# Laser cutting machine for H-beams

**Who and why**
- Steel fabricators with an overhead crane now saw, drill and torch their beams at three stations. They want one machine that cuts to length, bevels, pierces bolt holes and marks.
- Built to order, 40 a year.

**Work**
- H-beams, I-beams and channels up to 700 x 500 mm, 12 m long, 4.6 t, walls to 30 mm
- Cutting range 12.2 m along the beam, 2.5 m across, 1 m in height
- Head swings ±90° about the beam's length and tilts ±45° for bevels
- 500 mm/s in all three directions
- Bolt holes within 1 mm of their place in a group
- The crane may set a beam down 50 mm off line

**Site**
- Floor space 18.5 x 4.8 m, clear height 5 m
- Ordinary concrete floor, up to 8 mm out of level
- No piece longer than 8 m on delivery; whole machine under 9 t
- Sparks, slag and grinding dust; electrics to IP54

**Connections**
- 380 V three-phase. The 12 kW fiber laser source, chiller and drive cabinet stand apart, and all lines arrive at one point.
- The laser's fiber is 14 mm thick. It may bend to a radius of 200 mm where it moves and 100 mm where it is fixed.
- The site provides the laser enclosure, with light barriers.

**Safety**
- Emergency stop to EN 60204-1, within 50 mm from full speed along the beam

**Cost**
- Works cost up to €150,000, without source, chiller and cabinet

**Maker**
- A general machine builder with cutting, forming, welding, machining, grinding and finishing in house. Outside suppliers offer castings, forgings, extrusions, mouldings, gears, electronics and motion parts.

---

## What the beam and the hole tolerance ask

A laser doesn't push on its work. Weight, acceleration and the 1 mm hole tolerance size the structure. The beam weighs 45 kN. If it bears on only two supports, each must take half. If the largest beam lies with its 14 mm web level, the flanges rise (500 − 14) / 2 = 243 mm above the web, and the head must reach down between them.

## Move the cutter, not the beam

Feeding the beam past a fixed head needs 12 m on each side. That is 24 m, and the hall gives 18.5. So the beam lies still, web level, and a gantry of about 2.5 t runs over it on floor rails 3,500 mm apart.

A gantry with one leg would leave one side open. Carriage, ram and wrist weigh about 2.9 kN. At the far end of the travel, 3 m out, the crossbeam's 400 x 250 x 10 tube would sag FL³/3EI = 0.4 mm, before leg and rail tilt. On two legs it sags FL³/48EI = 0.04 mm at mid-span. Two legs win.

## Sixteen metres of straight rail at a works cost

A machined bed of this length is out of reach at the cost aim. Concrete-filled girders would add 2.4 m³, or 5.7 t, and break the 9 t limit. Each girder is instead a hollow 350 x 250 box of two folded 10 mm S235 channels, welded lip to lip. Between feet 1,200 mm apart it bends about 0.01 mm under one leg's 13 kN.

The girder is bolted together from three sections, the longest 6,670 mm. Its top is ground only on welded-on pads, 100 mm wide. That follows stress relief, and then they are drilled for the guides and racks. Dowel pins every 400 mm give each guide a straight edge, where a bed would have a milled shoulder. Fifteen M24 levelling feet stand under each rail, in slots that let the girder shift 8 mm each way.

## Driving both legs

A 14 m screw would whip. At 63 mm diameter its critical speed is below 90 rpm even with both ends held rigidly, and a 40 mm lead needs 750. Racks have no such limit. Each leg has a 7.7 N m servo, a 15:1 planetary reducer and a pinion that advances 200 mm a turn. At 500 mm/s the motor turns at 2,250 of its 2,500 rpm.

The two give 0.9 × 2 × 7.7 × 15 / 0.0318 = 6.5 kN. With its rotors the gantry counts as 3.4 t, so it gains 1.9 m/s². At peak, 22 × 15 × 0.9 = 297 N m stays under the reducer's 340. Three arcminutes of backlash are 0.03 mm at the rack.

The gantry with its rotors carries about 420 J at full speed. Peak braking, 18.7 kN, stops it in 23 mm, so the axis needs no separate brake. Two 230 J buffers under the saddles meet stops at each end.

## A carriage that hangs in front

The ram's middle is 325 mm ahead of the upper crossbeam guide. One guide lies on top of the beam and one on its front, 312 mm lower. At rest the front guide takes at most about 2.9 × 325 / 312 = 3 kN of push. The carriage servo gives 1.1 kN for about 290 kg.

Vertical guides fixed to the carriage would need a plate about 1.9 m tall. I put guides and rack on the ram and leave the blocks on an 890 mm apron.

The ram is a 230 x 150 x 10 aluminium tube. In steel it would weigh 88 kg more. Ram and payload weigh 1,390 N. A 32 mm air cylinder at 6 bar carries 480 N of that. Without air the servo holds the ram at 55% of its 2.5 kN; with a steel tube that would be about 90%. A spring-applied brake holds it without power.

## A wrist that reaches the web

The bought head has a long nose, with the nozzle 420 mm below the tilt axis. The head's body ends 155 mm below that axis, and 243 + 155 = 398, so the body stays 22 mm above the flanges.

Both joints use hollow strain-wave reducers with their own output bearings. If all 25 kg of arm, head and hoses hung 200 mm off the swing axis, that would be 49 N m against 137. For the tilt, 16 kg at 200 mm is 31 N m against 67. Housings, arm and head plate are 6061, turned or milled and anodised. Pilots or round dowels place them, and dowels in slots set the angles of arm and head.

## Setting down 4.6 t

Ten trestles of 50 mm square tube carry two steel slats each. The slats are straight on top, so narrow sections lie level. A 700 mm beam set down 50 mm off line has its edge 400 mm from the middle. That falls on the sloped horn, which runs from 385 to 406, and the beam slides inward. The slats stay bare, because they earth the beam for the head's height sensor. They are only tacked on, so worn ones can be replaced.

## Fiber, gas and cables

Every supply line enters at one connector plate beside the near rail. Three cable chains lead on to gantry, carriage and ram. The fiber's tightest bend in them is 207 mm. From the ram to the head it hangs in a conduit about 2 m long, in a swan neck of 200 mm radius.

The cabinet's drives feed the motors directly. A 24 V box on the near leg gathers the limit switches and works the gas valves and oil pump. The valves hang outside it, so no oxygen line enters the box. Fabric bellows cover the crossbeam's guides, and sheet guards ride with the legs.

## Forty a year, without tooling

At this volume castings and moulds don't pay. Frames are sawn, laser-cut, folded and welded. Folds in 10 mm plate get a 15 mm inner radius, and bolted joints get flat flanges with stock for grinding. Covers are folded 2 mm sheet, powder-coated. The carriage plates are milled from aluminium. All four rack drives share one reducer frame, pinion and servo flange. Guides, racks, servos, reducers, chains and head are bought.

## Building and servicing it

Level and splice the girders, then fit guides, racks and blocks. Add the saddles, set the pinions' mesh on sliding plates, and stack the lower legs, upper legs and crossbeam. Square the gantry before the crossbeam's dowels go in. Carriage and ram are built on the bench and lowered on as one. Lids go on after the lines and come off with them in place. The pump oils all twelve guide blocks and the rack drives.

## Check against the brief

The stronger buffers for carriage and ram asked for below are not yet in the model that follows, and it can't be released without them.

- **Section, length, 4.6 t:** met for size; the load is to be tested. A beam laid centrally in the range leaves 100 mm at each end. Cutting 30 mm walls is to be tested.
- **Range 12.2 x 2.5 x 1 m:** met between the working limits, with 13.8 − 1.6 m for parking, 1.22 + 1.28 m and 0.58 + 0.42 m.
- **±90° and ±45°:** met as joint travel. At 45° on the deepest web, the tilt axis is only 54 mm above the flange tops, and the wrist's foot plate hangs 95 mm below it. Full bevels there must keep away from the flanges. Does the buyer need 45° right up to them? That takes a longer nose and a ram that lifts higher, since the raised nozzle clears the beam by only 60 mm. On the widest beams the horns also block the lowest 40 mm of flange at each slat. Beams must be laid so that no cut falls there; a 12 m beam can shift 100 mm each way. With many cuts that won't always work, so this stays open: the horns must fold away or come off once the beam lies.
- **500 mm/s:** met by motor speed on all three axes: 2,250 rpm for gantry and ram and 1,500 for the carriage, of 2,500.
- **Holes within 1 mm:** to be tested. A profiler measures each beam first.
- **Crane, 50 mm off line:** met by geometry, sliding to be tested. If the gantry parked at the end of the cutting range, a 12 m beam would have to travel its last 1.4 m lengthwise under the crossbeam, with 385 mm below the raised foot plate. So the rails run 1.6 m further at the head end. The gantry parks 0.1 m clear even of a beam shifted 100 mm, and the beam comes straight down. The chain beside the rail is half as much longer for this, 0.8 m, and its fixed end stands as far toward the head end, or its loop would stick out past the tail.
- **Floor space and height:** met, at 18.3 x 4.3 m and 4.46 m with the ram up. That leaves 0.2 m of the length.
- **Floor 8 mm out of level:** met by the screw feet, which can give at least 18 mm under the rails and 10 under the trestles.
- **Longest piece:** met, 6.67 m.
- **Mass:** about 8.1 t, an estimate to be weighed.
- **Dust and IP54:** to be tested. The long floor guides lie open between their covers and rely on block seals and oil. If dust gets past these, the guides need covers over their whole length.
- **380 V, one connection point:** met; the cabinet takes the 380 V, and all lines end at the one connector plate.
- **Fiber bends:** met in the chains. The fixed bends are to be tested, and the swan neck with both joints at their ends. As drawn it has nothing to spare over 200 mm, so its radius in those poses must first be calculated, and the conduit rerouted or lengthened if it falls short.
- **Emergency stop:** 23 mm of braking by calculation, plus 5 mm for each 10 ms of reaction time; to be tested. The cabinet's safety relay must make it a category 1 stop to EN 60204-1, which isn't shown here. Safe end stops for carriage and ram are missed: the carriage brings at least 36 J to a 20 J buffer, so the small buffers rely on the servos braking first. Carriage and ram need buffers that stop them unbraked from full speed, rotors included; their size has to be worked out, and may cost some overrun. The gantry's two take 460 J against about 420. That is too close on an estimated mass, and an off-centre carriage loads one more than the other, so they must be sized again from the weighed gantry.
- **Cost:** not costed; a full costing against the €150,000 is due before release. Ground pads, folded frames and the shared drive parts serve it.

design.py (build123d, millimetres) builds the pieces and their assembly, and ends with product, the parts list, where each made piece names the folder of its shop programs. Its other words: bodies: what moves as one, the first standing still; joins: how the copies of a body hold; joints: a tree, each at 0 in the pose drawn; after: joints that move first; stops: copies that meet at the end of a range; couples: gears, screws, belts and cables; cables: drawn only; order: each copy with the way it comes from, and how far; show: about six seconds of the product at work; stands: false if it is held, hung or bolted down; mounted: what a wall, door or bench holds; slings: cloth or cord fast to two bodies; carries: the load of its use; yearly: how many are made in a year; spec: the ratings, loads, sizes and flows of such a product; drives: what moves each axis; tools: tool points with their payload. Part 1 of 6:

FILE: design.py
"""Floor-rail gantry fiber laser cutter for H-beams: 12.2 m x 2.5 m x 1 m, with a two-axis wrist."""
import math
from collections import defaultdict
from contextlib import contextmanager

from build123d import *


UP, DOWN, AHEAD, BACK, FAR, NEAR = (0, 0, 1), (0, 0, -1), (1, 0, 0), (-1, 0, 0), (0, 1, 0), (0, -1, 0)
SIDES = (1, -1)  # far rail, near rail (the one with the cable chain)
LONG_FOLD = 5  # inner radius of thin folds over 2 m long
CLEAR = {3: 3.4, 4: 4.5, 5: 5.5, 6: 6.6, 8: 9, 10: 11, 12: 13.5, 16: 17.5, 24: 25}  # clearance holes
PITCH = {3: 0.5, 4: 0.7, 5: 0.8, 6: 1, 8: 1.25, 10: 1.5, 12: 1.75, 16: 2, 20: 2.5, 24: 3}
SHEET, BRACKET_T, PLATE, HEAVY = 2, 4, 10, 20  # covers, brackets, walls of weldments, flanges and pads
# Every laser-cut blank has its edges broken 0.3 by a deburring brush before it is folded, welded or coated; the break is left undrawn
NUT_HOLE, PRESS_NUT = 6.4, (8.7, 2, 0.9)  # M5 self-clinching nuts in thin sheet: diameter, height, shank
# Girders, legs and crossbeam are welded, stress-relieved at 600 C and straightened; their seats and joint faces are finished last.
# The mill's table takes none of them, so they are ground, and rows of pins stand for milled shoulders
SKIM = 0.5
FLANGE = HEAVY - SKIM
PIN, RACK_PIN, FRAME_PIN, WRIST_PIN = (6, 20), (6, 40), (10, 30), (4, 12)  # dowels, in reamed holes
PIN_SLOT = (0.03, 2)  # in the wrist, a dowel that only sets an angle lies in a slot: its room across and along
DATUM_PITCH, DATUM_H = 400, 4  # the pins that a guide rail is pushed against


def pm(a, middle=0):
    return middle - a, middle + a


def row(first, pitch, count):
    return [first + pitch * k for k in range(count)]


def grid(xs, ys, zs):
    return [(x, y, z) for x in xs for y in ys for z in zs]


def ring(d, count, z, start=0):
    turns = [math.radians(start + 360 * k / count) for k in range(count)]
    return [(d / 2 * math.cos(a), d / 2 * math.sin(a), z) for a in turns]


# Working travels, from the pose as drawn. There the gantry is parked, 1600 past the cutting range of 12200. A limit switch trips TRIP past each end, and the buffer stands OVERRUN past it
TRAVEL, OVERRUN, TRIP = {"Y": (-13800, 0), "X": (-1220, 1280), "Z": (-580, 420)}, {"Y": 50, "X": 30, "Z": 20}, 5
Y_RANGE, X_RANGE, Z_RANGE = [(low - OVERRUN[axis], high + OVERRUN[axis]) for axis, (low, high) in TRAVEL.items()]
A_RANGE, B_RANGE = (-90, 90), (-45, 45)

# Profile rails and their blocks, sizes 35, 30 and 25 to ISO 12090-1
GUIDE_35 = dict(size=35, wide=34, tall=29, waist=25, pitch=80, screw=8, hole=9, head=14, sink=12, height=48, gap=7.5, flange=(100, 18), body=68, long=138, steel=106, holes=(62, 82), thread=10, deep=18)
GUIDE_30 = dict(size=30, wide=28, tall=26, waist=20.5, pitch=80, screw=8, hole=9, head=14, sink=12, height=45, gap=6, flange=(60, 10), body=60, long=97, steel=70, holes=(40, 40), thread=8, deep=12)
GUIDE_25 = dict(size=25, wide=23, tall=22, waist=16.6, pitch=60, screw=6, hole=7, head=11, sink=9, height=40, gap=5.5, flange=(48, 10), body=48, long=84, steel=58, holes=(35, 35), thread=6, deep=9)

# Racks 24 x 24, module 2, and the one pinion, reducer and servo frame of all four rack drives
MODULE, LEAD = 2, 200  # 30 teeth at a helix of 19.53 degrees advance 200 a turn
PITCH_R = LEAD / math.tau
RACK, RACK_L, RACK_PITCH, RACK_HOLE, RACK_SINK, RACK_OVERHANG = 24, 1000, 125, 9, 7, 5
MESH = RACK - MODULE + PITCH_R  # from the rack's back to the pinion's axis
RACK_PIN_AT = 125  # from each end
PINION_W, PINION_HUB, PINION_L = 30, 54, 58
END_WASHER, END_SCREW = (40, 8), (12, 30)  # sunk in the pinion, they draw it against the shaft's shoulder
FELT_D, FELT_W, FELT_STEM = 34, 20, (10, 22)  # the felt pinion that oils each rack
FELT_OFF = RACK + FELT_D / 2 + 0.2  # from the rack's back to its axis
SHAFT_D, SHAFT_L, KEY = 32, 88, (10, 3)
REDUCER_D, REDUCER_L, REDUCER_FLANGE, REDUCER_PILOT, REDUCER_PCD = 115, 135, (135, 18), (90, 26), 120
HUB_D, HUB_SCREW = 60, (18, 9, REDUCER_L - 25)
SERVO, SERVO_PILOT, SERVO_PCD, SERVO_FLANGE, SERVO_SHAFT = 130, 110, 145, 12, (22, 55)  # the usual 130 servo flange
SERVO_L = {"Y": 215, "X": 165, "Z": 245}
RATIO = {"Y": 15, "X": 10, "Z": 15, "A": 100, "B": 100}
DRIVE_PLATE, DRIVE_SCREWS, DRIVE_WINDOW = (230, 170, 15), (95, 55), 140
# At 500 mm/s the gantry with its rotors carries 420 J. From the limit switch to the buffers the servos' rated force takes 290 J of it; unbraked, the two buffers take 460 J
BUFFER = {"Y": (60, 80, 10, 24), "X": (30, 30, 8, 20)}  # diameter, height, stud, its length
SWITCH, SWITCH_HOLES, SENSING = (40, 26, 16), 26, 4

# Rails: y counts outward from a girder's middle
RAIL_Y, GIRDER_W, GIRDER_H, GIRDER_TOP = 1750, 250, 350, 610
GIRDER_Z = GIRDER_TOP - GIRDER_H / 2
SECTIONS = {"Tail": (-120, 2950), "Middle": (2950, 8950), "Head": (8950, 15620)}
SPLICES = (SECTIONS["Middle"][0], SECTIONS["Head"][0])
SLOT, SLOT_OFF = (80, 220), 90  # spanner slots on each side of a splice
SPLICE_BOLTS = (70, 90)
ROOT_GAP = 0.5  # over and under the plates that close a section; the weld fills it
SPLICE_PINS = grid(pm(SPLICE_BOLTS[0]), [0], [HEAVY])
PADS = {"Tail": (SECTIONS["Tail"][0], 950), "Middle": (950, 2950), "Head": (14950, SECTIONS["Head"][1])}
PAD_W, PAD_TOP = 100, GIRDER_TOP + HEAVY
Y_GUIDE_Y, Y_GUIDE_X, Y_GUIDE_L, Y_GUIDES = -78, -10, 2800, 5
Y_GUIDE_HEAD = 1600  # a shorter guide ends each row, where the gantry parks
Y_GUIDE_ROW = Y_GUIDES * Y_GUIDE_L + Y_GUIDE_HEAD
Y_RACK_Y, Y_RACK_X, Y_RACKS = RACK_OVERHANG - RACK, 600, 15
Y_GUIDE_HOLES = row(Y_GUIDE_X + GUIDE_35["pitch"] / 2, GUIDE_35["pitch"], Y_GUIDE_ROW // GUIDE_35["pitch"])
Y_RACK_HOLES = row(Y_RACK_X + RACK_PITCH / 2, RACK_PITCH, Y_RACKS * RACK_L // RACK_PITCH)
Y_RACK_PINS = [x for middle in row(Y_RACK_X + RACK_L / 2, RACK_L, Y_RACKS) for x in pm(RACK_L / 2 - RACK_PIN_AT, middle)]
Y_DATUM_Y = Y_GUIDE_Y + (GUIDE_35["wide"] + PIN[0]) / 2
Y_DATUMS = row(Y_GUIDE_X + DATUM_PITCH, DATUM_PITCH, Y_GUIDE_ROW // DATUM_PITCH - 1)  # one stands at each joint of the guide
FEET = [0, 740, *row(1565, 1200, 12), 15500]
STUB, STUB_WALL = 120, 10
FOOT_SHIFT = 8  # a girder slides so far to each side on its feet, to be set straight and to gauge
STUB_Z = GIRDER_TOP - GIRDER_H - STUB
RAIL_PAD, RAIL_FOOT = (250, HEAVY), (110, 30, 24, 170)  # base diameter and height, thread, height over all
FOOT_SCREWS = grid(pm(42), [0], [10])  # they keep a rail's foot from sliding when the gantry brakes
STOP_T, STOP, STOP_Y, STRIKER_X, Y_BUFFER_Z = 25, 60, 40, 190, 643  # stops and strikers
Y_DOG_L, Y_DOG_Y = 70, 87  # what the limit switches see
EXTENSION_L, EXTENSION_W, EXTENSION_T, EXTENSION_ROOT, EXTENSION_KNEE, EXTENSION_TIP = 740, 360, 6, 290, 110, 565
COVER_TOP, COVER_LOW, COVER_L, COVER_LAP = 740, 575, 765, 33
HEAD_COVER_X = 40  # the covers at the head start 120 from the parked saddles, and leave room for a hand
COVER_SCREWS = (row(60, 300, 3), 590)
TIE_X, TIE_Z, TIE, TIE_WALL, TIE_FLANGE = 120, 480, 200, 6, (480, 210, 15)
TIE_BOLTS = grid(pm(222), pm(70) + (0,), [0])
TIE_L = 2 * (RAIL_Y - GIRDER_W / 2 - HEAVY - TIE_FLANGE[2])

# Y chain, its trays and the entry box, outside the near rail
CHAIN_Y, TRAY_OUT = -2110, -2215
LOW_TRAY = dict(x=SECTIONS["Tail"][0], long=2260, wide=265, low=315, tall=135, brackets=700)
HIGH_TRAY = dict(x=7060, long=2340, wide=225, low=575, tall=115, brackets=1070)
TRAY_SLOT, TRAY_SCREWS = (800, 90, 440), pm(50, CHAIN_Y)
ARM, ARM_L, ARM_EARTH = (60, 20), 330, -90  # tray brackets and their earth point
ENTRY_X, ENTRY_IN, ENTRY_Z, ENTRY_ARMS = (6670, 6970), -1900, (230, 440), (6730, 6910)
RAMP_T, RAMP_TOP, RAMP_R = 3, (7055, 715), 40  # its crest is rounded
EAR = 14  # the chains' end brackets are screwed this far inside the loop

# Trestles and the beam. The nozzle cuts from x = 2290 to 14490, so a beam that is cut at both ends is laid 500 further toward the head
TRESTLES = row(2500, 1205, 10)
TUBE, TUBE_WALL, BAR_L, SILL_L, SILL_Z = 50, 5, 370, 520, 170
POST_X, POST_Y = (BAR_L - TUBE) / 2, (BAR_L + TUBE) / 2
TRESTLE_TOP = SILL_Z + 2 * TUBE + BAR_L
TRESTLE_FOOT_X, TRESTLE_PAD, TRESTLE_FOOT = 220, (160, PLATE), (90, 25, 16, 195)
BEAM_X, BEAM_L, BEAM_W, BEAM_H, BEAM_Z, BEAM_WEB, BEAM_FLANGE = 1920, 12000, 700, 500, 910, 14, 16
SLAT, SLAT_L, SLAT_HORN, SLAT_BASE = (HEAVY, 30), 820, 25, (80, 40)  # the horns lead in a beam that comes down 60 aside
TRESTLE_DECK_T, TRESTLE_SCREWS = 6, grid([0], pm(35), [8])

# Legs: x counts from the gantry's middle, y outward from the rail's
GANTRY_X, CROSS_LOW = 15140, 2360
SADDLE, SADDLE_Z, Y_BLOCKS = (800, 370, 24), PAD_TOP + GUIDE_35["height"], pm(290)
SADDLE_TOP = SADDLE_Z + SADDLE[2]
Y_PINION_Y = Y_RACK_Y + MESH
SADDLE_SCREWS, SADDLE_PINS = grid(row(-300, 200, 4), pm(150), [0]), grid(pm(200), [150], [0])
Y_SWITCH_X = STRIKER_X + BUFFER["Y"][1] + OVERRUN["Y"] - TRIP
SADDLE_OIL_WAY, SADDLE_WAY, SADDLE_EARTH = (200, Y_GUIDE_Y), (245, Y_DOG_Y), (260, 35)  # ways for oil and for the switches' cables, earth point
OILER_AT, OILER_PITCH, Y_FELT = (170, 110), 12, (135, Y_RACK_Y + FELT_OFF)  # oil distributor and felt pinion
LEG, LEG_TOP, LEG_WINDOW = (780, 350), 1550, (600, 400, 1030)
LEG_LOW = SADDLE_TOP + FLANGE
LEG_SCREWS, LEG_PINS = grid(pm(345), row(-110, 110, 3), [0]), grid(pm(345), [55], [0])
CABLE_BAR, CABLE_BAR_X, CABLE_BAR_Z = (6, 40), {1: -180, -1: 232}, 1400  # the lines that hang in a leg are tied to it
COLUMN, COLUMN_TOP, HAUNCH, PIPE = (580, 340), CROSS_LOW - FLANGE, (-440, 2090), (159, 5, 2160)
COLUMN_LOW, COLUMN_HIGH = LEG_TOP + FLANGE, COLUMN_TOP - FLANGE
SEAT_X, SEAT_Y = 340, (-470, 180)
SEAT_SCREWS, SEAT_PINS = grid(pm(318), (-420, -230, -40, 150), [0]), grid(pm(318), [55], [0])
SEAT_WINDOW, SEAT_WAY = (pm(200), (-380, 140), 20), (-170, 110)  # the top of an upper leg is open, and the far drive's cable passes here
COLUMN_WAY, COLUMN_WINDOW = 1900, (196, 140, 20)  # the lines' way out of its rear
GAS_Y, GAS_Z, GAS_WAY_Y, GAS_WINDOW = 60, 1657, -50, (110, 40, 12)  # the gas valves hang in the open air under the near duct, away from all that switches
GAS_SCREWS, GAS_PORT_Z, GAS_PORTS = 55, 48, dict(zip(("cutting gas", "valves", "oxygen", "air"), row(-33, 22, 4)))
SADDLE_COVER_LOW = 615
COVER_ARM_L, COVER_ARM_SCREWS = 450, grid((-60, -420), [0], [SADDLE[2] / 2])  # the arms inside a saddle cover

# Guards: x counts from the leg's middle, z from the guard's
GUARD_Z, GUARD_H, GUARD_OUT, GUARD_IN, GUARD_R = 1175, 800, 265, 8, 38
GUARDS = {"Front": dict(reach=2270, wall=95, end=-1180), "Rear": dict(reach=1290, wall=100, end=-400)}
SKIN_SCREWS = {"Front": (row(480, 425, 5), row(125, -425, 4)), "Rear": (row(480, 360, 3), row(125, -495, 2))}  # along the edges of the side wall, and of the end wall
SKIN_HOLE = 5.8  # ISO 273 coarse, for these long rows of M5
PEG, PEG_AT = (24, 50), (2220, -215)  # under each front guard
BULKHEAD_T, BULKHEAD_IN, BULKHEAD_LIP, SKIN_X = 6, -50, 340, 372
GUARD_BOLTS, PANEL_SCREWS = (-28, row(-275, 275, 3)), (356, pm(330))
GUARD_TIES = grid([0], [130], GUARD_BOLTS[1])  # a second row, screwed from inside the leg
FRAME, FRAME_Z = (40, 60, 3), 365
LINING_Y, LINING_X, LINING_H, LINING_SCREWS = -195, 412, 760, (-135, 428, pm(250))
HATCH, HATCH_AT = (400, 380), (140, -160)
CHAIN_BOX_X, CHAIN_BOX_OUT, CHAIN_BOX_Z, LIP = (-390, -90), -2250, (720, 1165), 25
ANCHOR_T = 6  # the plate inside the chain box that tows the chain
BOX, BOX_Z, BOX_SCREWS = (520, 620, 205), 1965, (200, 250)
PUMP_Y, PUMP_Z, PUMP_SCREWS = 20, 1750, (60, 2000)
BOARD, BOARD_HOLES, BOARD_AT, STANDOFF = (160, 100, 1.6), (72, 42), (-90, 140), 10

# Crossbeam: x counts from the gantry's middle
CROSS_L, CROSS_X, CROSS_Z = 3860, (-20, 230), (CROSS_LOW, 2760)
BACK_T, BACK_X, BACK_EAVE, BACK_RIDGE, BACK_LAP = 6, -340, 2620, -30, 30
HEX_FLATS, HEX_PITCH, HEXES, RIBS = 235, 320, 12, 6
END_T, END_TOP, END_FRONT = 8, 2905, 340
TOP_PAD, TOP_PAD_L, FRONT_PAD_W = (55, 205), 3500, 60
X_SEAT = CROSS_Z[1] + HEAVY
X_GUIDE_X, X_GUIDE_Z, X_GUIDE_L = 180, 2490, 3200
X_RACK_X, X_RACK_Y, X_RACKS, X_STOP_X = TOP_PAD[0] - RACK_OVERHANG + RACK, -1350, 3, 112
X_GUIDE_HOLES = row((GUIDE_30["pitch"] - X_GUIDE_L) / 2, GUIDE_30["pitch"], X_GUIDE_L // GUIDE_30["pitch"])
X_RACK_HOLES = row(X_RACK_Y + RACK_PITCH / 2, RACK_PITCH, X_RACKS * RACK_L // RACK_PITCH)
X_RACK_PINS = [y for middle in row(X_RACK_Y + RACK_L / 2, RACK_L, X_RACKS) for y in pm(RACK_L / 2 - RACK_PIN_AT, middle)]
X_DATUMS = grid([X_GUIDE_X - (GUIDE_30["wide"] + PIN[0]) / 2], row((DATUM_PITCH - X_GUIDE_L) / 2, DATUM_PITCH, X_GUIDE_L // DATUM_PITCH), [0])  # the front guide is set parallel from the top one
BELLOWS_X, BELLOWS_Z, PLEAT, PLEATS, BELLOWS_SCREWS = (-20, 335), (2365, 2885), 22, 72, ((40, 280), 2896)
X_TRAY_X, X_TRAY_Y, X_TRAY_Z, X_TRAY_BRACKETS = (-540, -345), (-1620, 1900), (2600, 2710), row(-1350, 900, 4)
DUCTS = {"Near": dict(y=(-1890, X_TRAY_Y[0]), low=1730, top=2720), "Far": dict(y=(1700, X_TRAY_Y[1]), low=2000, top=X_TRAY_Z[0])}
X_CHAIN_X, X_CHAIN_END, X_CHAIN_BEND = -455, -80, 960

# Carriage: x counts from the gantry's middle, y from the carriage's
CARRIAGE_Y, CARRIAGE_W, X_BLOCKS = -30, 500, pm(170)
DECK_X, DECK_Z, DECK_T = -70, X_SEAT + GUIDE_30["height"], 25
DECK_TOP = DECK_Z + DECK_T
SPACER, SPACER_X = (60, 70, CARRIAGE_W), CROSS_X[1] + HEAVY + GUIDE_30["height"]
APRON_X, APRON_T, APRON_Z = SPACER_X + SPACER[0], 35, (2300, 3190)
APRON_FRONT = APRON_X + APRON_T
X_PINION, X_FELT = (X_RACK_X - MESH, 100), (X_RACK_X - FELT_OFF, -45)
DECK_SCREWS, GUSSET_SCREWS, GUSSET_FOOT_SCREWS = row(-200, 100, 5), (2950, 3130), (30, 300)
GUSSET_Y = (CARRIAGE_W - HEAVY) / 2
HOOD = [(350, 3195), (350, 3290), (-100, 3290), (-100, 3125), (-540, 3125), (-540, 3000), (-310, 2740)]
HOOD_SCREWS = [(120, 2990), (300, 3120)]
HOOD_FLANGE, HOOD_SHELF = 30, 200  # the top is a lid on flanges of the sides; the far one is a shelf for the Z chain
SHIELD_X, SHIELD_SCREWS = 470, row(2400, 350, 3)

# Ram: x counts from the gantry's middle, y from the ram's
RAM_Y, RAM_W, RAM_D, RAM_Z = -120, 230, 150, (1640, 4010)
RAM_OFF = RAM_Y - CARRIAGE_Y
RAM_X = APRON_FRONT + GUIDE_25["height"]
RAM_FRONT = RAM_X + RAM_D
Z_GUIDE_Y, Z_GUIDE_Z, Z_GUIDE_L, Z_BLOCKS = 88, 1890, 1920, (2400, 3110)
Z_RACK_Y, Z_RACK_Z, Z_RACK_L, Z_PINION_Z = -63, 2525, 1250, 3020
Z_PINION_Y, Z_FELT = Z_RACK_Y + MESH, (Z_RACK_Y + FELT_OFF, 3150)
Z_RIB, Z_RIB_H = (GUIDE_25["wide"] / 2 - Z_GUIDE_Y, Z_RACK_Y), 4  # the near guide and the rack lie against its flanks
Z_RACK_PINS = pm(Z_RACK_L / 2 - RACK_PIN_AT, Z_RACK_Z + Z_RACK_L / 2)
Z_GUIDE_HOLES = row(Z_GUIDE_Z + GUIDE_25["pitch"] / 2, GUIDE_25["pitch"], Z_GUIDE_L // GUIDE_25["pitch"])
Z_RACK_HOLES = row(Z_RACK_Z + RACK_PITCH / 2, RACK_PITCH, Z_RACK_L // RACK_PITCH)
END_BLOCK, END_WALL, END_SLOT, END_BLOCK_SCREWS = (70, 190), 15, (44, 45), grid(pm(70), pm(95), [0])
END_BLOCK_Z = (APRON_Z[0] - BUFFER["X"][1] - Z_RANGE[1] - END_BLOCK[1] / 2, APRON_Z[1] + BUFFER["X"][1] - Z_RANGE[0] + END_BLOCK[1] / 2)
CYLINDER_X, CYLINDER_Y, CYLINDER_L, CYLINDER_PORT = APRON_FRONT + 20, 44, 1155, (-15.7, 14)  # the balance cylinder and the elbow at its lower end
CYLINDER_D, BARREL_D, BORE, NOSE, ROD, ROD_END = 36, 33.6, 32, (24, 15), 12, (10, 22)  # a round cylinder of bore 32: nose M24 x 2, rod M10 x 1.25
CYLINDER_SEAT_T, FLOATER, FLOATER_SLOT = 8, (24, 45, 17), (40, 38, 34, 7)  # the floating joint on its rod: diameter, length, stud; its slot in the upper end block: length, width, depth, radius
Z_BUFFER_Y = -40
RAM_COVER_X, RAM_COVER_FRONT, RAM_COVER_SCREWS = 440, RAM_FRONT + HEAVY + 3, (1720, 2700, 3950)
RAM_COVER_PLAY = 2  # the cover is placed by its middle screws; the holes toward its ends are slots, under the heads
STRIP, STRIP_Z, STRIP_LAP = (32, 1060), 3220, 10  # the pale strip in the cover's front
DOG, DOG_X, DOGS = (36, 22), 458, (2510, 3770)
Z_BOX_X, Z_BOX_W, Z_BOX_Z, Z_BOX_T = (420, 570), 180, (3015, 3215), 4
Z_BOX_Y = RAM_W / 2 + SHEET
Z_CHAIN_Y, Z_CHAIN_X, Z_CHAIN_TOP = 100, (30, 536), 4240
FOOT_PLATE_Z, FOOT_PLATE_TIP, FOOT_PLATE_BORE, FOOT_PLATE_SCREWS = (1375, 1860), 170, 85, grid(pm(70), row(1680, 70, 3), [0])
FOOT_PLATE_PINS = grid([0], (1680, 1820), [0])
PROFILER, PROFILER_SCREWS = (60, 100, 150), grid([0], pm(30), (1900, 1980))

# Cable chains: width, height, link pitch, outer radius, length of the fixed and of the moving run
Y_CHAIN_BEND, Y_CHAIN_TOP = 6390, 810
CHAINS = {
    "Y": dict(wide=170, tall=60, pitch=100, r=(Y_CHAIN_TOP - LOW_TRAY["low"] - SHEET) / 2, fixed=ENTRY_X[0] - Y_CHAIN_BEND, moving=GANTRY_X + CHAIN_BOX_X[0] - Y_CHAIN_BEND),
    "X": dict(wide=150, tall=56, pitch=70, r=260, fixed=X_CHAIN_BEND - X_CHAIN_END, moving=X_CHAIN_BEND - CARRIAGE_Y - CARRIAGE_W / 2 - SHEET),
    "Z": dict(wide=120, tall=56, pitch=70, r=(Z_CHAIN_X[1] - Z_CHAIN_X[0]) / 2),
}
CHAINS["Z"].update(fixed=Z_CHAIN_TOP - CHAINS["Z"]["r"] - HOOD[1][1] + SHEET, moving=Z_CHAIN_TOP - CHAINS["Z"]["r"] - Z_BOX_Z[1])

# Lines: diameter and sheath; and which of them lie side by side in each chain
LINES = {
    "fiber": (14, "yellow plastic"), "water in": (8, "blue plastic"), "water out": (8, "red plastic"), "A": (10, "orange plastic"), "B": (10, "orange plastic"),
    "X": (12, "orange plastic"), "Z": (12, "orange plastic"), "near Y": (14, "orange plastic"), "far Y": (14, "orange plastic"), "control": (12, "grey plastic"),
    "oxygen": (10, "blue plastic"), "air": (10, "black plastic"), "cutting gas": (12, "black plastic"), "head": (8, "grey plastic"), "profiler": (6, "purple plastic"),
    "balance air": (8, "black plastic"), "switches": (6, "grey plastic"), "tail switch": (4, "grey plastic"), "head switch": (4, "grey plastic"), "pump": (6, "grey plastic"),
    "earth": (5, "green plastic"), "fieldbus": (7, "green plastic"), "valves": (8, "grey plastic"), "oil": (4, "clear"),
}
Y_ROWS = {  # power lies on one side of the chain's middle, signals and hoses on the other
    9: ("near Y", "A", "B", "X", "Z", "far Y", "earth"),
    -9: ("control", "fieldbus", "profiler", "fiber", "water in", "water out", "balance air", "oxygen", "air"),
}
X_LINES = ("fiber", "cutting gas", "head", "water in", "water out", "profiler", "A", "B", "X", "Z", "balance air", "switches", "oil")
Z_LINES = X_LINES[:8]


def lanes(names, gap=1):
    """Where each line lies, from the middle of the row."""
    widths = [LINES[name][0] + gap for name in names]
    return {name: sum(widths[:k]) + widths[k] / 2 - sum(widths) / 2 for k, name in enumerate(names)}


# Wrist: each joint along its own z, with the reducer's seat at 0 and its output up
WRIST_Z, B_X = 1470, 950
JOINTS = {
    "A": dict(od=147, flange=11, pcd=132, screw=5, body=115, depth=32.5, out=25, hub=-39.5, bore=36, shaft=44, out_d=97, out_pcd=72, in_d=54, in_pcd=45, in_screw=4,
              stator=100, stack=15, gap_d=76, rotor=62, start=0, cap_pcd=112),
    "B": dict(od=115, flange=9, pcd=102, screw=4, body=90, depth=27.5, out=21, hub=-33.5, bore=29, shaft=35, out_d=76, out_pcd=57, in_d=42, in_pcd=35.5, in_screw=3,
              stator=85, stack=13, gap_d=63, rotor=51, start=-HEAVY, cap_pcd=100),
}
WINDING, SLEEVE_L, TAIL_D, TAIL_BORE, BEARING = 5.5, 20, 24, 18, (25, 37, 7)
BRAKE_D, BRAKE_L, BRAKE_PCD, ENCODER_L, WEB, REAR_BORE, CAP_T, CAP_RECESS, LEAD_WAY = 64, 28, 54, 12, 12, 82, 4, 8, (37, 6.5)
SPIGOT, REAR_PILOT, HUB_PROUD = 3, 34, 0.5  # how far a reducer's output enters what it carries; how deep the housing centres brake and encoder; the encoder's hub past its case
INSULATOR_T, WAVE_SPRING, TAIL_THREAD = 1.5, (30, 36, 1.5), (1, 8)  # the ring round a stator's rear winding; the bearing's spring as fitted; pitch and length
BRAKE_LEAD, ENCODER_LEAD = (30, 6), (25, -4)  # the brake's lead lies in a groove along both cases
MOTOR_SOCKET, MOTOR_SOCKET_AT, COUPLING, COUPLING_AT = (16, 22), 29, (22, 56, 16), (-60, 110)  # M17 connectors: thread and height; diameter, length and height of its axis
for j in JOINTS.values():
    j["web"] = j["hub"] - SLEEVE_L - 8
    j["rear"] = j["web"] - WEB
    j["tail"] = j["rear"] - BRAKE_L - ENCODER_L - 7
    j["end"] = j["tail"] - 7.5
    j["stack_top"] = j["hub"] - 3
A_X = RAM_FRONT + HEAVY - CAP_RECESS + CAP_T - JOINTS["A"]["end"]
ARM_X = A_X + JOINTS["A"]["out"] - SPIGOT
# With the nozzle on the web of the largest beam, all but the head's nose stays over the flanges, 243 higher
HEAD, HEAD_BODY, HEAD_TOP, NOZZLE = (110, 110), (-90, 150), 180, 420
HEAD_PLATE_T, HEAD_PLATE_TOP, HEAD_PINS = 15, 240, grid([0], (-45, 135), [0])
HEAD_PIN_IN = 8  # how far each dowel enters the head; the lower one sits in the plate, the upper one in the head
HEAD_PLATE_PIN, HEAD_PLATE_SLOT = [(x, y, HEAD_PLATE_T) for x, y, _ in HEAD_PINS]
# The conduit leaves its fitting 350 over B, so that at 45 degrees it turns up in front of the ram with a radius of 200, and 16 to spare
BRACKET_TOP, BRACKET_X, BRACKET_FRONT = 320, 72, [(-76, 215), (-45, 215), (-45, 20), (40, 20), (40, -45), (74, -45), (74, 365), (-76, 365)]
HEAD_SCREWS, BRACKET_SCREWS = grid(pm(40), (75, 135), [0]), grid(pm(35), [215], [0])
B_Y = HEAD[1] / 2 + HEAD_PLATE_T + JOINTS["B"]["out"] - SPIGOT
ARM_H, CHEEK_SCREWS, CHEEK_PINS = 120, row(-45, 30, 4), pm(30)
ARM_BASE_PIN, ARM_BASE_SLOT = grid([B_Y + HEAVY / 2], CHEEK_PINS, [HEAVY])
OUTPUT_SLOT_DEPTH = SPIGOT + WRIST_PIN[1] / 2 + 1  # for the dowel in a reducer's output; the slot points to the axis
CABLE_TUBE, CAP_HOLE = (16, 1), 14
FOOT_PLATE_EARTH, CHEEK_EARTH = (60, 110, 0), (-80, 40, -HEAVY)


# ---------------------------------------------------------------- features that many pieces share
STANDING = (Align.CENTER, Align.CENTER, Align.MIN)
CUT = Mode.SUBTRACT
PLANES = {"X": (Plane.YZ, AHEAD), "Y": (Plane.XZ, FAR), "Z": (Plane.XY, UP)}  # sketches are (y, z), (x, z) and (x, y)


def outline(points, radius=0):
    with BuildSketch() as sketch:
        with BuildLine():
            Polyline(*points, close=True)
        make_face()
        if radius:
            fillet(sketch.vertices(), radius)
    return sketch.sketch


def rectangle(us, vs, radius=0):
    return outline([(us[0], vs[0]), (us[1], vs[0]), (us[1], vs[1]), (us[0], vs[1])], radius)


def bend_radius(t):
    return t if t < 5 else 1.5 * t


def folded(points, t, radii=None):
    """The section of a folded sheet: one of its faces runs through the points, and the metal lies to their left."""
    ways = [(Vector(b) - Vector(a)).normalized() for a, b in zip(points, points[1:])]
    lefts = [Vector(-w.Y, w.X) for w in ways]
    mitres = [lefts[0], *((a + b) / (1 + a.dot(b)) for a, b in zip(lefts, lefts[1:])), lefts[-1]]
    other = [Vector(p) + m * t for p, m in zip(points, mitres)]
    with BuildSketch() as sketch:
        with BuildLine():
            Polyline(*points, *other[::-1], close=True)
        make_face()
        for k in range(1, len(points) - 1):
            r = radii[k - 1] if radii else bend_radius(t)
            inner, outer = (other[k], points[k]) if ways[k - 1].cross(ways[k]).Z > 0 else (points[k], other[k])
            for corner, radius in ((inner, r), (outer, r + t)):
                fillet(sketch.vertices().sort_by_distance(corner)[0], radius)
    return sketch.sketch


def prism(axis, sketch, span, mode=Mode.ADD):
    plane, way = PLANES[axis]
    extrude(Pos(Vector(way) * min(span)) * (plane * sketch), amount=abs(span[1] - span[0]), dir=way, mode=mode)


def block(xs, ys, zs, mode=Mode.ADD):
    with Locations((sum(xs) / 2, sum(ys) / 2, sum(zs) / 2)):
        Box(abs(xs[1] - xs[0]), abs(ys[1] - ys[0]), abs(zs[1] - zs[0]), mode=mode)


def boss(points, d, length, way=UP, mode=Mode.ADD):
    with Locations(*[Plane(p, z_dir=way).location for p in points]):
        Cylinder(d / 2, length, align=STANDING, mode=mode)


def drill(points, d, depth, way=DOWN):
    boss(points, d, depth, way, CUT)


def slot(points, wide, play, along, depth, way=DOWN):
    """A hole that is drawn out by play."""
    with BuildSketch() as sketch:
        SlotCenterToCenter(play, wide)
    for p in points:
        extrude(Plane(p, x_dir=along, z_dir=way) * sketch.sketch, amount=depth, dir=way, mode=CUT)


def pin_slot(point, pin, along, depth, way=DOWN):
    slot([point], pin[0] + PIN_SLOT[0], PIN_SLOT[1], along, depth, way)


def spun(profile, mode=Mode.ADD):
    """A body of revolution about z from (diameter, z) points."""
    revolve(Plane.XZ * outline([(d / 2, z) for d, z in profile]), Axis.Z, mode=mode)


def tube(axis, us, vs, wall, span):
    """Square or rectangular hollow section."""
    prism(axis, rectangle(us, vs, 2 * wall), span)
    prism(axis, rectangle((us[0] + wall, us[1] - wall), (vs[0] + wall, vs[1] - wall), wall), span, CUT)


def at(points, x=None, y=None, z=None):
    """The points, moved into a plane."""
    return [(p[0] if x is None else x, p[1] if y is None else y, p[2] if z is None else z) for p in points]


def nut_holes(nuts, t=SHEET):
    """nuts: (points on the sheet's back, the way that they look) for each wall that takes press nuts."""
    for points, way in nuts:
        drill(points, NUT_HOLE, t, -Vector(way))


def block_holes(guide, middles):
    """The threads of guide blocks, as (along the rail, across it)."""
    return [(u + a, v + b) for u, v in middles for a in pm(guide["holes"][0] / 2) for b in pm(guide["holes"][1] / 2)]


def chain_window(axis):
    """Half the width and half the height of the way that a chain's lines take through a wall."""
    return CHAINS[axis]["wide"] / 2 - 8, CHAINS[axis]["tall"] / 2 - 10


def chain_ears(axis):
    return CHAINS[axis]["wide"] / 2 - 30


# ---------------------------------------------------------------- standard parts
def make_socket_screw(d, length):  # ISO 4762
    head, key = {3: (5.5, 2.5), 4: (7, 3), 5: (8.5, 4), 6: (10, 5), 8: (13, 6), 10: (16, 8), 12: (18, 10), 16: (24, 14)}[d]
    with BuildPart() as screw:
        Cylinder(head / 2, d, align=STANDING)
        boss([(0, 0, 0)], d, length, DOWN)
        with BuildSketch(Plane.XY.offset(d)):
            RegularPolygon(key / 2, 6, major_radius=False)
        extrude(amount=-0.55 * d, mode=CUT)
    return screw.part


def make_button_screw(d, length):  # ISO 7380
    head, key = {5: (9.5, 3), 6: (10.5, 4)}[d]
    with BuildPart() as screw:
        spun([(0, -length), (d, -length), (d, 0), (head, 0), (head, 0.1 * d), (0.8 * head, 0.36 * d), (0.45 * head, 0.55 * d), (0, 0.55 * d)])
        with BuildSketch(Plane.XY.offset(0.55 * d)):
            RegularPolygon(key / 2, 6, major_radius=False)
        extrude(amount=-0.35 * d, mode=CUT)
    return screw.part


def make_countersunk_screw(d, length):  # ISO 10642
    head = 2.24 * d
    with BuildPart() as screw:
        spun([(0, -length), (d, -length), (d, (d - head) / 2), (head, 0), (0, 0)])
        with BuildSketch():
            RegularPolygon(d / 3, 6, major_radius=False)
        extrude(amount=-0.36 * d, mode=CUT)
    return screw.part


def make_dowel(d, length):  # ISO 2338
    with BuildPart() as pin:
        Cylinder(d / 2, length, align=STANDING)
        chamfer(pin.edges().filter_by(GeomType.CIRCLE), d / 10)
    return pin.part


NUTS = {16: (24, 14.8), 24: (36, 21.5)}  # across flats, height


def make_hexagon_bolt(d, length):  # ISO 4017
    with BuildPart() as bolt:
        with BuildSketch():
            RegularPolygon(NUTS[d][0] / 2, 6, major_radius=False)
        extrude(amount=0.625 * d)
        boss([(0, 0, 0)], d, length, DOWN)
    return bolt.part


def make_nut(d):  # ISO 4032
    with BuildPart() as nut:
        with BuildSketch():
            RegularPolygon(NUTS[d][0] / 2, 6, major_radius=False)
            Circle(d / 2, mode=CUT)
        extrude(amount=NUTS[d][1])
    return nut.part


def make_press_nut():
    """Its shoulder is z = 0."""
    d, tall, shank = PRESS_NUT
    with BuildPart() as nut:
        spun([(5, -shank), (NUT_HOLE, -shank), (NUT_HOLE, 0), (d, 0), (d, tall), (5, tall)])
    return nut.part


def make_thin_nut(d, flats):
    with BuildPart() as nut:
        with BuildSketch():
            RegularPolygon(flats / 2, 6, major_radius=False)
            Circle(d / 2, mode=CUT)
        extrude(amount=5)
    return nut.part


LUG_END = (20, 0, 3.2)


def make_earth_lug():
    """A ring terminal; its screw stands on the origin."""
    with BuildPart() as lug:
        Cylinder(5, 1, align=STANDING)
        block((0, 9), pm(2.5), (0, 1))
        boss([LUG_END], 6, 13, BACK)
        drill([(0, 0, 1)], 5.3, 1)
    return lug.part


def make_window_trim(wide, tall, radius, wall, ways=()):
    """Rubber that lines a window, with its small lip under z = 0. With ways, (x, diameter), it is closed round the lines."""
    with BuildPart() as trim:
        for over, span in ((0.7, (-1.5, 0)), (0, (0, wall)), (3, (wall, wall + 2))):
            prism("Z", rectangle(pm(wide / 2 + over), pm(tall / 2 + over), radius + over), span)
        for x, d in ways:
            drill([(x, 0, wall + 2)], d, wall + 4)
        if not ways:
            prism("Z", rectangle(pm(wide / 2 - 2), pm(tall / 2 - 2), radius - 2), (-2, wall + 2), CUT)
    return trim.part


def make_ring(bore, outer, length, edge=0):
    """Spacer sleeves and the rings of ball bearings."""
    with BuildPart() as sleeve:
        Cylinder(outer / 2, length, align=STANDING)
        Hole(bore / 2)
        if edge:
            chamfer(sleeve.edges().filter_by(GeomType.CIRCLE), edge)
    return sleeve.part


def guide_section(guide, play=0):
    w, n, h = guide["wide"] / 2 + play, guide["waist"] / 2 + play, guide["tall"]
    half = [(w, -play), (w, 0.45 * h), (n, 0.58 * h), (n, 0.68 * h), (w, 0.8 * h), (w, 0.95 * h + play), (w - 0.05 * h, h + play)]
    return outline(half + [(-y, z) for y, z in half[::-1]])


def make_guide_rail(guide, length):
    with BuildPart() as rail:
        prism("X", guide_section(guide), (0, length))
        with Locations((length / 2, 0, guide["tall"])), GridLocations(guide["pitch"], 1, length // guide["pitch"], 1):
            CounterBoreHole(guide["hole"] / 2, guide["head"] / 2, guide["sink"], guide["tall"])
    return rail.part


def make_guide_block(guide):
    top = guide["height"]
    with BuildPart() as carriage:
        block(pm(guide["steel"] / 2), pm(guide["body"] / 2), (guide["gap"], top))
        block(pm(guide["steel"] / 2), pm(guide["flange"][0] / 2), (top - guide["flange"][1], top))
        block(pm(guide["long"] / 2), pm(guide["body"] / 2 - 1), (guide["gap"], top - 2))  # end caps with their seals
        prism("X", guide_section(guide, 0.02), pm(guide["long"]), CUT)
        drill([(x, y, top) for x, y in block_holes(guide, [(0, 0)])], guide["thread"], guide["deep"])
    return carriage.part


def make_rack(length):
    """Lies along x with its back on y = 0. Its ground helical teeth are left undrawn"""
    with BuildPart() as rack:
        block((0, length), (0, RACK), (0, RACK))
        chamfer(rack.edges().filter_by(Axis.X).group_by(Axis.Y)[0], 2)
        with Locations((length / 2, RACK_HOLE, RACK)), GridLocations(RACK_PITCH, 1, length // RACK_PITCH, 1):
            CounterBoreHole(3.5, 5.5, RACK_SINK, RACK)
        drill(grid((RACK_PIN_AT, length - RACK_PIN_AT), [RACK_HOLE], [RACK]), RACK_PIN[0], RACK)
    return rack.part


def make_pinion():
    """Drawn to the circle that clears the rack's tips; the teeth are undrawn"""
    with BuildPart() as pinion:
        Cylinder(PITCH_R - MODULE - 0.2, PINION_W, align=STANDING)
        Cylinder(PINION_HUB / 2, PINION_L, align=STANDING)
        Hole(SHAFT_D / 2)
        block((0, SHAFT_D / 2 + KEY[1] + 0.3), pm(KEY[0] / 2), (0, PINION_L), CUT)  # keyway to DIN 6885
        drill([(0, 0, 0)], END_WASHER[0] + 1, END_WASHER[1], UP)
    return pinion.part


def make_end_washer():
    d, t = END_WASHER
    with BuildPart() as washer:
        Cylinder(d / 2, t, align=STANDING)
        with Locations((0, 0, t)):
            CounterSinkHole(CLEAR[END_SCREW[0]] / 2, 1.12 * END_SCREW[0], t, 90)
    return washer.part


def make_felt_pinion(reach):
    """Its hollow axle is screwed into a plate, z = 0, and oils the felt from inside. Drawn as one, to the circle that clears the rack's tips"""
    with BuildPart() as felt:
        boss([(0, 0, 0)], *FELT_STEM, DOWN)
        with BuildSketch():
            RegularPolygon(8.5, 6, major_radius=False)
        extrude(amount=6)
        boss([(0, 0, 0)], 12, reach)
        boss([(0, 0, reach - FELT_W / 2)], FELT_D, FELT_W)
        drill([(0, 0, -FELT_STEM[1])], LINES["oil"][0], FELT_STEM[1], UP)
    return felt.part


FELT_REACH = {"Y": SADDLE_Z - PAD_TOP - RACK / 2, "X": DECK_Z - X_SEAT - RACK / 2, "Z": RAM_X - APRON_FRONT - RACK / 2}
SHAFT_END = END_WASHER[1] + 0.5 - SHAFT_L  # short of the washer, so that the hub is squeezed


def make_reducer_housing():
    """Its mounting face is z = 0 and its output points down."""
    with BuildPart() as housing:
        boss([(0, 0, 0)], *REDUCER_PILOT, DOWN)
        boss([(0, 0, 0)], *REDUCER_FLANGE)
        Cylinder(REDUCER_D / 2, REDUCER_L, align=STANDING)
        prism("Z", rectangle(pm(SERVO / 2), pm(SERVO / 2), 12), (REDUCER_L - 40, REDUCER_L))
        spun([(0, -30), (40.1, -30), (40.1, 19.9), (81, 19.9), (81, 40.1), (20.1, 40.1), (20.1, 69.9), (HUB_D + 4, 69.9), (HUB_D + 4, REDUCER_L - 6), (SERVO_PILOT + 0.05, REDUCER_L - 6), (SERVO_PILOT + 0.05, REDUCER_L), (0, REDUCER_L)], CUT)
        drill([(HUB_SCREW[0], 0, HUB_SCREW[2])], 14, SERVO, FAR)  # lets the key in to the clamping hub
        drill(ring(REDUCER_PCD, 4, 0, 45), 8, REDUCER_FLANGE[1], UP)
        drill(ring(SERVO_PCD, 4, REDUCER_L, 45), 8, 18)
    return housing.part


def make_reducer_output():
    shoulder = PINION_L - SHAFT_L
    with BuildPart() as shaft:
        spun([(0, SHAFT_END), (SHAFT_D - 2, SHAFT_END), (SHAFT_D, SHAFT_END + 1), (SHAFT_D, shoulder), (40, shoulder), (40, 20), (80, 20), (80, 40), (0, 40)])  # shaft and planet carrier
        block((0, SHAFT_D / 2 + KEY[1]), pm(KEY[0] / 2), (SHAFT_END + 4, shoulder - 4))
        drill([(0, 0, SHAFT_END)], END_SCREW[0], 28, UP)  # centre thread to DIN 332
    return shaft.part


def make_reducer_input():
    with BuildPart() as hub:
        spun([(0, 40.5), (20, 40.5), (20, 70), (HUB_D, 70), (HUB_D, REDUCER_L - 12), (0, REDUCER_L - 12)])  # sun shaft and clamping hub
        drill([(0, 0, REDUCER_L)], SERVO_SHAFT[0], SERVO_SHAFT[1] + 2)
        block((0, HUB_D), pm(0.75), (REDUCER_L - SERVO_SHAFT[1], REDUCER_L), CUT)
        drill([HUB_SCREW], 11, HUB_D, FAR)
        drill([HUB_SCREW], CLEAR[6], HUB_SCREW[1], NEAR)
        drill([HUB_SCREW], 6, HUB_D, NEAR)
    return hub.part


def make_servo_stator(length):
    """Its flange lies on z = 0 and its shaft points down; the one socket takes power, brake and encoder."""
    with BuildPart() as motor:
        prism("Z", rectangle(pm(SERVO / 2), pm(SERVO / 2), 12), (0, length - 35))
        drill(ring(SERVO_PCD + 12, 4, SERVO_FLANGE, 45), 34, length, UP)
        boss([(0, 0, 0)], SERVO_PILOT, 5, DOWN)
        boss([(0, 0, length - 35)], 90, 35)  # the encoder's cap
        boss([(SERVO / 2, 0, length - 60)], 26, 22, AHEAD)
        spun([(0, -5), (SERVO_SHAFT[0] + 0.1, -5), (SERVO_SHAFT[0] + 0.1, 24.9), (66, 24.9), (66, length - 59.9), (SERVO_SHAFT[0] + 0.1, length - 59.9), (SERVO_SHAFT[0] + 0.1, length - 14), (0, length - 14)], CUT)
        drill(ring(SERVO_PCD, 4, 0, 45), CLEAR[8], SERVO_FLANGE, UP)
    return motor.part


def make_servo_rotor(length):
    with BuildPart() as rotor:
        boss([(0, 0, -SERVO_SHAFT[1])], SERVO_SHAFT[0], SERVO_SHAFT[1] + length - 15)
        boss([(0, 0, 25)], 65, length - 85)
    return rotor.part


def make_buffer(d, height, stud, length):
    with BuildPart() as buffer:
        Cylinder(d / 2, height, align=STANDING)
        boss([(0, 0, 0)], stud, length, DOWN)
    return buffer.part


def make_limit_switch():
    with BuildPart() as switch:
        prism("Z", rectangle(pm(SWITCH[0] / 2), pm(SWITCH[1] / 2), 2), (0, SWITCH[2]))
        drill(grid(pm(SWITCH_HOLES / 2), [0], [SWITCH[2]]), CLEAR[4], SWITCH[2])
        drill(grid(pm(SWITCH_HOLES / 2), [0], [SWITCH[2]]), 8, 5)
    return switch.part


def make_levelling_foot(base, height, thread, length, screws, d):
    with BuildPart() as foot:
        spun([(0, 0), (base, 0), (base, 0.4 * height), (0.5 * base, height), (thread, height), (thread, length - 1), (thread - 2, length), (0, length)])
        with BuildSketch(Plane.XY.offset(height)):
            RegularPolygon(NUTS[thread][0] / 2, 6, major_radius=False)
        extrude(amount=thread)
        drill(screws, 1.5 * d + 2, height, UP)
        drill(screws, CLEAR[d], height)
    return foot.part


def make_chain_end(axis):
    """The end link of a cable chain. x = 0 lies on the wall, and its ear points into the loop."""
    wide, tall, pitch = [CHAINS[axis][size] for size in ("wide", "tall", "pitch")]
    with BuildPart() as link:
        block((-pitch, 0), pm(wide / 2), pm(tall / 2))
        block((-4, 0), pm(wide / 2), (0, tall / 2 + EAR + 10))
        prism("X", rectangle(*map(pm, chain_window(axis)), 5), (-pitch, 0), CUT)
        block((-pitch, -4), pm(chain_window(axis)[0]), (-tall / 2, 4 - tall / 2), CUT)  # it rides on its side plates
        drill(grid([0], pm(chain_ears(axis)), [tall / 2 + EAR]), CLEAR[5], 4, BACK)
    return link.part


# ---------------------------------------------------------------- rails
def make_girder_half(name):
    """Two of these channels, welded lip to lip, make a section of a girder."""
    start, end = SECTIONS[name]
    with BuildPart() as half:
        prism("X", folded([(0, -GIRDER_H / 2), (GIRDER_W / 2, -GIRDER_H / 2), (GIRDER_W / 2, GIRDER_H / 2), (0, GIRDER_H / 2)], PLATE), (0, end - start))
        for x in [x for splice in SPLICES for x in pm(SLOT_OFF, splice) if start < x < end]:
            prism("Y", rectangle(pm(SLOT[0] / 2, x - start), pm(SLOT[1] / 2), 10), (0, GIRDER_W), CUT)
    return half.part


def make_girder_end(hole):
    """Closes a section: with clearance holes at a splice, with threads for an extension."""
    with BuildPart() as plate:
        prism("Z", rectangle(pm(GIRDER_W / 2 - PLATE), pm(GIRDER_H / 2 - PLATE - ROOT_GAP), bend_radius(PLATE) + 5), (0, HEAVY))
        drill(grid(pm(SPLICE_BOLTS[0]), pm(SPLICE_BOLTS[1]), [HEAVY]), hole, HEAVY)
        drill([(0, 0, HEAVY)], 40, HEAVY)  # vent
        if hole == CLEAR[16]:
            drill(SPLICE_PINS, FRAME_PIN[0], HEAVY)
    return plate.part


def pad_pins(name):
    """The guide's datum pins and the racks' dowels."""
    start, end = PADS[name]
    return [(x - start, y, HEAVY / 2) for xs, y in ((Y_DATUMS, Y_DATUM_Y), (Y_RACK_PINS, Y_RACK_Y + RACK_HOLE)) for x in xs if start < x < end]


def make_rail_pad(name):
    """The seat of guide and rack. The bars of one girder are ground to one plane when they are welded on."""
    start, end = PADS[name]
    with BuildPart() as pad:
        block((0, end - start), (-PAD_W, 0), pm(HEAVY / 2))
        drill([(x - start, Y_GUIDE_Y, HEAVY / 2) for x in Y_GUIDE_HOLES if start < x < end], GUIDE_35["screw"], HEAVY)
        drill([(x - start, Y_RACK_Y + RACK_HOLE, HEAVY / 2) for x in Y_RACK_HOLES if start < x < end], 6, HEAVY)
        drill(pad_pins(name), PIN[0], HEAVY)
    return pad.part


def make_foot_bracket():
    with BuildPart() as stub:
        tube("Y", pm(STUB / 2), (0, STUB), STUB_WALL, pm(STUB / 2))
        with BuildSketch():
            SlotCenterToCenter(2 * FOOT_SHIFT, CLEAR[24], rotation=90)
        extrude(amount=STUB_WALL, mode=CUT)
    return stub.part


def make_floor_pad(size, t, screws, d):
    with BuildPart() as pad:
        prism("Z", rectangle(pm(size / 2), pm(size / 2), 5), (0, t))
        drill(grid(pm(0.38 * size), pm(0.38 * size), [t]), t + 2, t)  # for floor anchors
        drill(at(screws, z=t), d, t)
    return pad.part


def make_y_stop():
    """The buffer meets its end, x = 0."""
    with BuildPart() as stop:
        block((-STOP, 0), pm(STOP / 2), (0, STOP))
    return stop.part


def make_y_dog():
    """Stands beside a stop of the near rail; the limit switch sees its top."""
    top = SADDLE_Z - SWITCH[2] - SENSING - GIRDER_TOP
    with BuildPart() as dog:
        prism("Y", outline([(-Y_DOG_L, 0), (0, 0), (0, top), (10 - Y_DOG_L, top), (-Y_DOG_L, top - 10)]), pm(HEAVY / 2))
    return dog.part


def make_tie_tube():
    with BuildPart() as tie:
        tube("Y", pm(TIE / 2), pm(TIE / 2), TIE_WALL, pm(TIE_L / 2))
    return tie.part


def make_tie_plate(t, hole):
    """The flange on the tie, and its tapped seat on the girder."""
    with BuildPart() as plate:
        prism("Z", rectangle(pm(TIE_FLANGE[0] / 2), pm(TIE_FLANGE[1] / 2), 5), (0, t))
        drill(at(TIE_BOLTS, z=t), hole, t)
        drill(grid(pm(TIE / 2), [0], [t]), 40, t)  # vents
    return plate.part

def make_extension_cheek():
    with BuildPart() as cheek:
        end = EXTENSION_L - EXTENSION_T
        prism("Y", outline([(0, EXTENSION_ROOT), (EXTENSION_KNEE, EXTENSION_ROOT), (end, EXTENSION_TIP), (end, GIRDER_TOP), (0, GIRDER_TOP)]), pm(EXTENSION_T / 2))
        drill(grid(COVER_SCREWS[0], [EXTENSION_T / 2], [COVER_SCREWS[1]]), 5, EXTENSION_T, NEAR)
    return cheek.part


def make_extension_deck():
    with BuildPart() as deck:
        block((0, EXTENSION_L - EXTENSION_T), pm(EXTENSION_W / 2 - EXTENSION_T), (0, EXTENSION_T))
    return deck.part


def make_extension_root():
    with BuildPart() as root:
        block((0, PLATE), pm(EXTENSION_W / 2 - EXTENSION_T), (EXTENSION_ROOT, GIRDER_TOP - EXTENSION_T))
        drill(grid([0], pm(SPLICE_BOLTS[0]), pm(SPLICE_BOLTS[1], GIRDER_Z)), CLEAR[12], PLATE, AHEAD)
    return root.part


def make_extension_tip():
    with BuildPart() as tip:
        prism("X", rectangle(pm(EXTENSION_W / 2 + SHEET), (EXTENSION_TIP, COVER_TOP + 8), 3), (0, EXTENSION_T))
    return tip.part


def cover_section(low):
    half = EXTENSION_W / 2 + SHEET
    return folded([(half, low), (half, COVER_TOP), (-half, COVER_TOP), (-half, low)], SHEET)


def make_end_cover(start=-COVER_LAP):
    with BuildPart() as cover:
        prism("X", cover_section(COVER_LOW), (start, COVER_L - COVER_LAP))
        drill(grid(COVER_SCREWS[0], [EXTENSION_W], [COVER_SCREWS[1]]), CLEAR[5], 2 * EXTENSION_W, NEAR)
    return cover.part


# ---------------------------------------------------------------- trays and entry box
def make_tray_arm():
    """Its top is z = 0, and it reaches from the near girder toward -y."""
    with BuildPart() as arm:
        block(pm(ARM[0] / 2), (-ARM_L, 0), (-ARM[1], 0))
        drill([(0, y + RAIL_Y + GIRDER_W / 2, 0) for y in TRAY_SCREWS], 6, ARM[1])
        drill([(0, ARM_EARTH, 0)], 5, ARM[1])
    return arm.part


def make_tray(sizes, slots):
    """Its outer wall is y = 0."""
    wide, tall = sizes["wide"], sizes["tall"]
    with BuildPart() as tray:
        prism("X", folded([(0, tall), (0, 0), (wide, 0), (wide, tall)], SHEET, (LONG_FOLD, LONG_FOLD)), pm(sizes["long"] / 2 - 1))
        drill(grid(pm(sizes["brackets"]), [y - TRAY_OUT for y in TRAY_SCREWS], [SHEET]), CLEAR[6], SHEET)
        for x in pm(TRAY_SLOT[2]) if slots else ():
            prism("Z", rectangle(pm(TRAY_SLOT[0] / 2, x), pm(TRAY_SLOT[1] / 2, CHAIN_Y - TRAY_OUT - 20), 10), (0, SHEET), CUT)
    return tray.part


Y_CHAIN_LOW = LOW_TRAY["low"] + SHEET + CHAINS["Y"]["tall"] / 2  # middle of the lower run, and of the upper
Y_CHAIN_HIGH = Y_CHAIN_TOP - CHAINS["Y"]["tall"] / 2
ENTRY_PLATE, SOCKET, ENTRY_EARTH = (200, 130, 6), (26, 20), (200, SHEET, 60)  # the connector plate for all lines, its sockets, the box's earth point
ENTRY_PORTS = dict(zip([name for names in Y_ROWS.values() for name in names if name != "earth"], grid(row(-64, 32, 5), row(-36, 36, 3), [0])))
ENTRY_WAY = (CHAIN_Y - TRAY_OUT, Y_CHAIN_LOW - ENTRY_Z[0])
ENTRY_NUTS = [
    (grid([SHEET], pm(chain_ears("Y"), ENTRY_WAY[0]), [ENTRY_WAY[1] + CHAINS["Y"]["tall"] / 2 + EAR]), AHEAD),
    (grid([ENTRY_X[1] - ENTRY_X[0] - SHEET], pm(ENTRY_PLATE[0] / 2 - 10, ENTRY_WAY[0]), pm(ENTRY_PLATE[1] / 2 - 10, ENTRY_WAY[1])), BACK),
    (at([ENTRY_EARTH], y=0), NEAR),
]


def make_entry_box():
    """Open toward the girder and the floor. Its corner at the chain is the origin."""
    long, wide, tall = ENTRY_X[1] - ENTRY_X[0], ENTRY_IN - TRAY_OUT, ENTRY_Z[1] - ENTRY_Z[0]
    y, z = ENTRY_WAY
    with BuildPart() as box:
        prism("Y", folded([(long, 0), (long, tall), (0, tall), (0, 0)], SHEET), (2 * SHEET + 1, wide))
        prism("X", folded([(wide, tall), (0, tall), (0, 0)], SHEET), (2 * SHEET + 1, long - 2 * SHEET - 1))
        prism("X", rectangle(pm(chain_window("Y")[0], y), pm(chain_window("Y")[1], z), 5), (0, SHEET), CUT)
        prism("X", rectangle(pm(ENTRY_PLATE[0] / 2 - 20, y), pm(ENTRY_PLATE[1] / 2 - 12, z), 5), (long - SHEET, long), CUT)
        nut_holes(ENTRY_NUTS)
        drill(grid([x - ENTRY_X[0] for x in ENTRY_ARMS], [v - TRAY_OUT for v in TRAY_SCREWS], [tall]), CLEAR[6], SHEET)
    return box.part


def make_supply_connector():
    """Sockets for the cables, unions for the hoses and a split gland for the fiber; z = 0 lies on the wall."""
    (wide, tall, t), (d, long) = ENTRY_PLATE, SOCKET
    with BuildPart() as plate:
        prism("Z", rectangle(pm(wide / 2), pm(tall / 2), 6), (0, t))
        boss(at(ENTRY_PORTS.values(), z=-long), d, 2 * long + t)
        drill(grid(pm(wide / 2 - 10), pm(tall / 2 - 10), [0]), CLEAR[5], t, UP)
        drill(at([ENTRY_PORTS["fiber"]], z=-long), LINES["fiber"][0], 2 * long + t, UP)
    return plate.part


RAMP_TAIL = HIGH_TRAY["x"] + HIGH_TRAY["long"] / 2 - HIGH_TRAY["brackets"]  # the high tray's first arm


def make_ramp():
    """Lifts the chain's upper run into the high tray, where its tail is screwed down. Its foot lies on z = 0, the foot's screws on x = 0."""
    top, tail = (RAMP_TOP[0] - ENTRY_ARMS[0], RAMP_TOP[1] - ENTRY_Z[1]), (RAMP_TAIL - ENTRY_ARMS[0], HIGH_TRAY["low"] + SHEET - ENTRY_Z[1])
    slope, start, t = math.atan2(top[1], top[0] - 25), 25, RAMP_T
    length, half = math.hypot(top[0] - start, top[1]), CHAINS["Y"]["wide"] / 2 + 5
    with BuildPart() as skirts:
        prism("X", folded([(half, -50), (half, t), (-half, t), (-half, -50)], t), (90, length - 2 * RAMP_R))
    with BuildPart() as ramp:
        prism("Y", folded([(-25, 0), (start, 0), top, (tail[0] - 22, tail[1]), (tail[0] + 22, tail[1])], t, (t, RAMP_R, t)), pm(half - 2 * t - 1))
        add(Pos(start, 0, 0) * Rot(0, -math.degrees(slope), 0) * skirts.part)
        drill([(x, y - CHAIN_Y, z + t) for x, z in ((0, 0), tail) for y in TRAY_SCREWS], CLEAR[6], t)
    return ramp.part


# ---------------------------------------------------------------- trestles and the work
def make_trestle_bar():
    with BuildPart() as bar:
        tube("X", pm(TUBE / 2), pm(TUBE / 2), TUBE_WALL, pm(BAR_L / 2))
    return bar.part


def make_trestle_sill():
    with BuildPart() as sill:
        tube("X", pm(TUBE / 2), (0, TUBE), TUBE_WALL, pm(SILL_L / 2))
        drill(grid(pm(TRESTLE_FOOT_X), [0], [0]), TRESTLE_FOOT[2], TUBE_WALL, UP)
        drill([(0, 0, TUBE)], 5, TUBE_WALL)  # earth point
    return sill.part


def make_trestle_deck():
    with BuildPart() as deck:
        block(pm(POST_X - TUBE / 2), pm(BAR_L / 2), (-TRESTLE_DECK_T, 0))
    return deck.part


def make_slat_carrier():
    """Laps over the side of a trestle's cross bar, under the beam"""
    tall, half, (base, lap) = BEAM_Z - SLAT[1] - TRESTLE_TOP, SLAT_L / 2 - SLAT_HORN, SLAT_BASE
    side = [(base, -lap), (base, 0), (half, tall - 20), (half, tall)]
    with BuildPart() as carrier:
        prism("X", outline(side + [(-y, z) for y, z in side[::-1]]), pm(PLATE / 2))
        prism("X", outline([(-40, 60), (40, 60), (200, tall - 60), (-200, tall - 60)], 15), pm(PLATE), CUT)
    return carrier.part


def make_slat():
    """A straight strip with a horn at each end, tacked on, and renewed when the laser has worn it. It stays bare, and earths the beam. Its top is z = 0"""
    (t, tall), half = SLAT, SLAT_L / 2
    side = [(half, -tall), (half, SLAT_HORN), (half - 4, SLAT_HORN), (half - SLAT_HORN, 0)]
    with BuildPart() as slat:
        prism("X", outline(side + [(-y, z) for y, z in side[::-1]]), pm(t / 2))
    return slat.part


def make_beam():
    with BuildPart() as beam:
        block((0, BEAM_L), pm(BEAM_W / 2), (0, BEAM_H))
        for zs in ((-20, (BEAM_H - BEAM_WEB) / 2), ((BEAM_H + BEAM_WEB) / 2, BEAM_H + 20)):
            prism("X", rectangle(pm(BEAM_W / 2 - BEAM_FLANGE), zs, 18), (0, BEAM_L), CUT)
    return beam.part
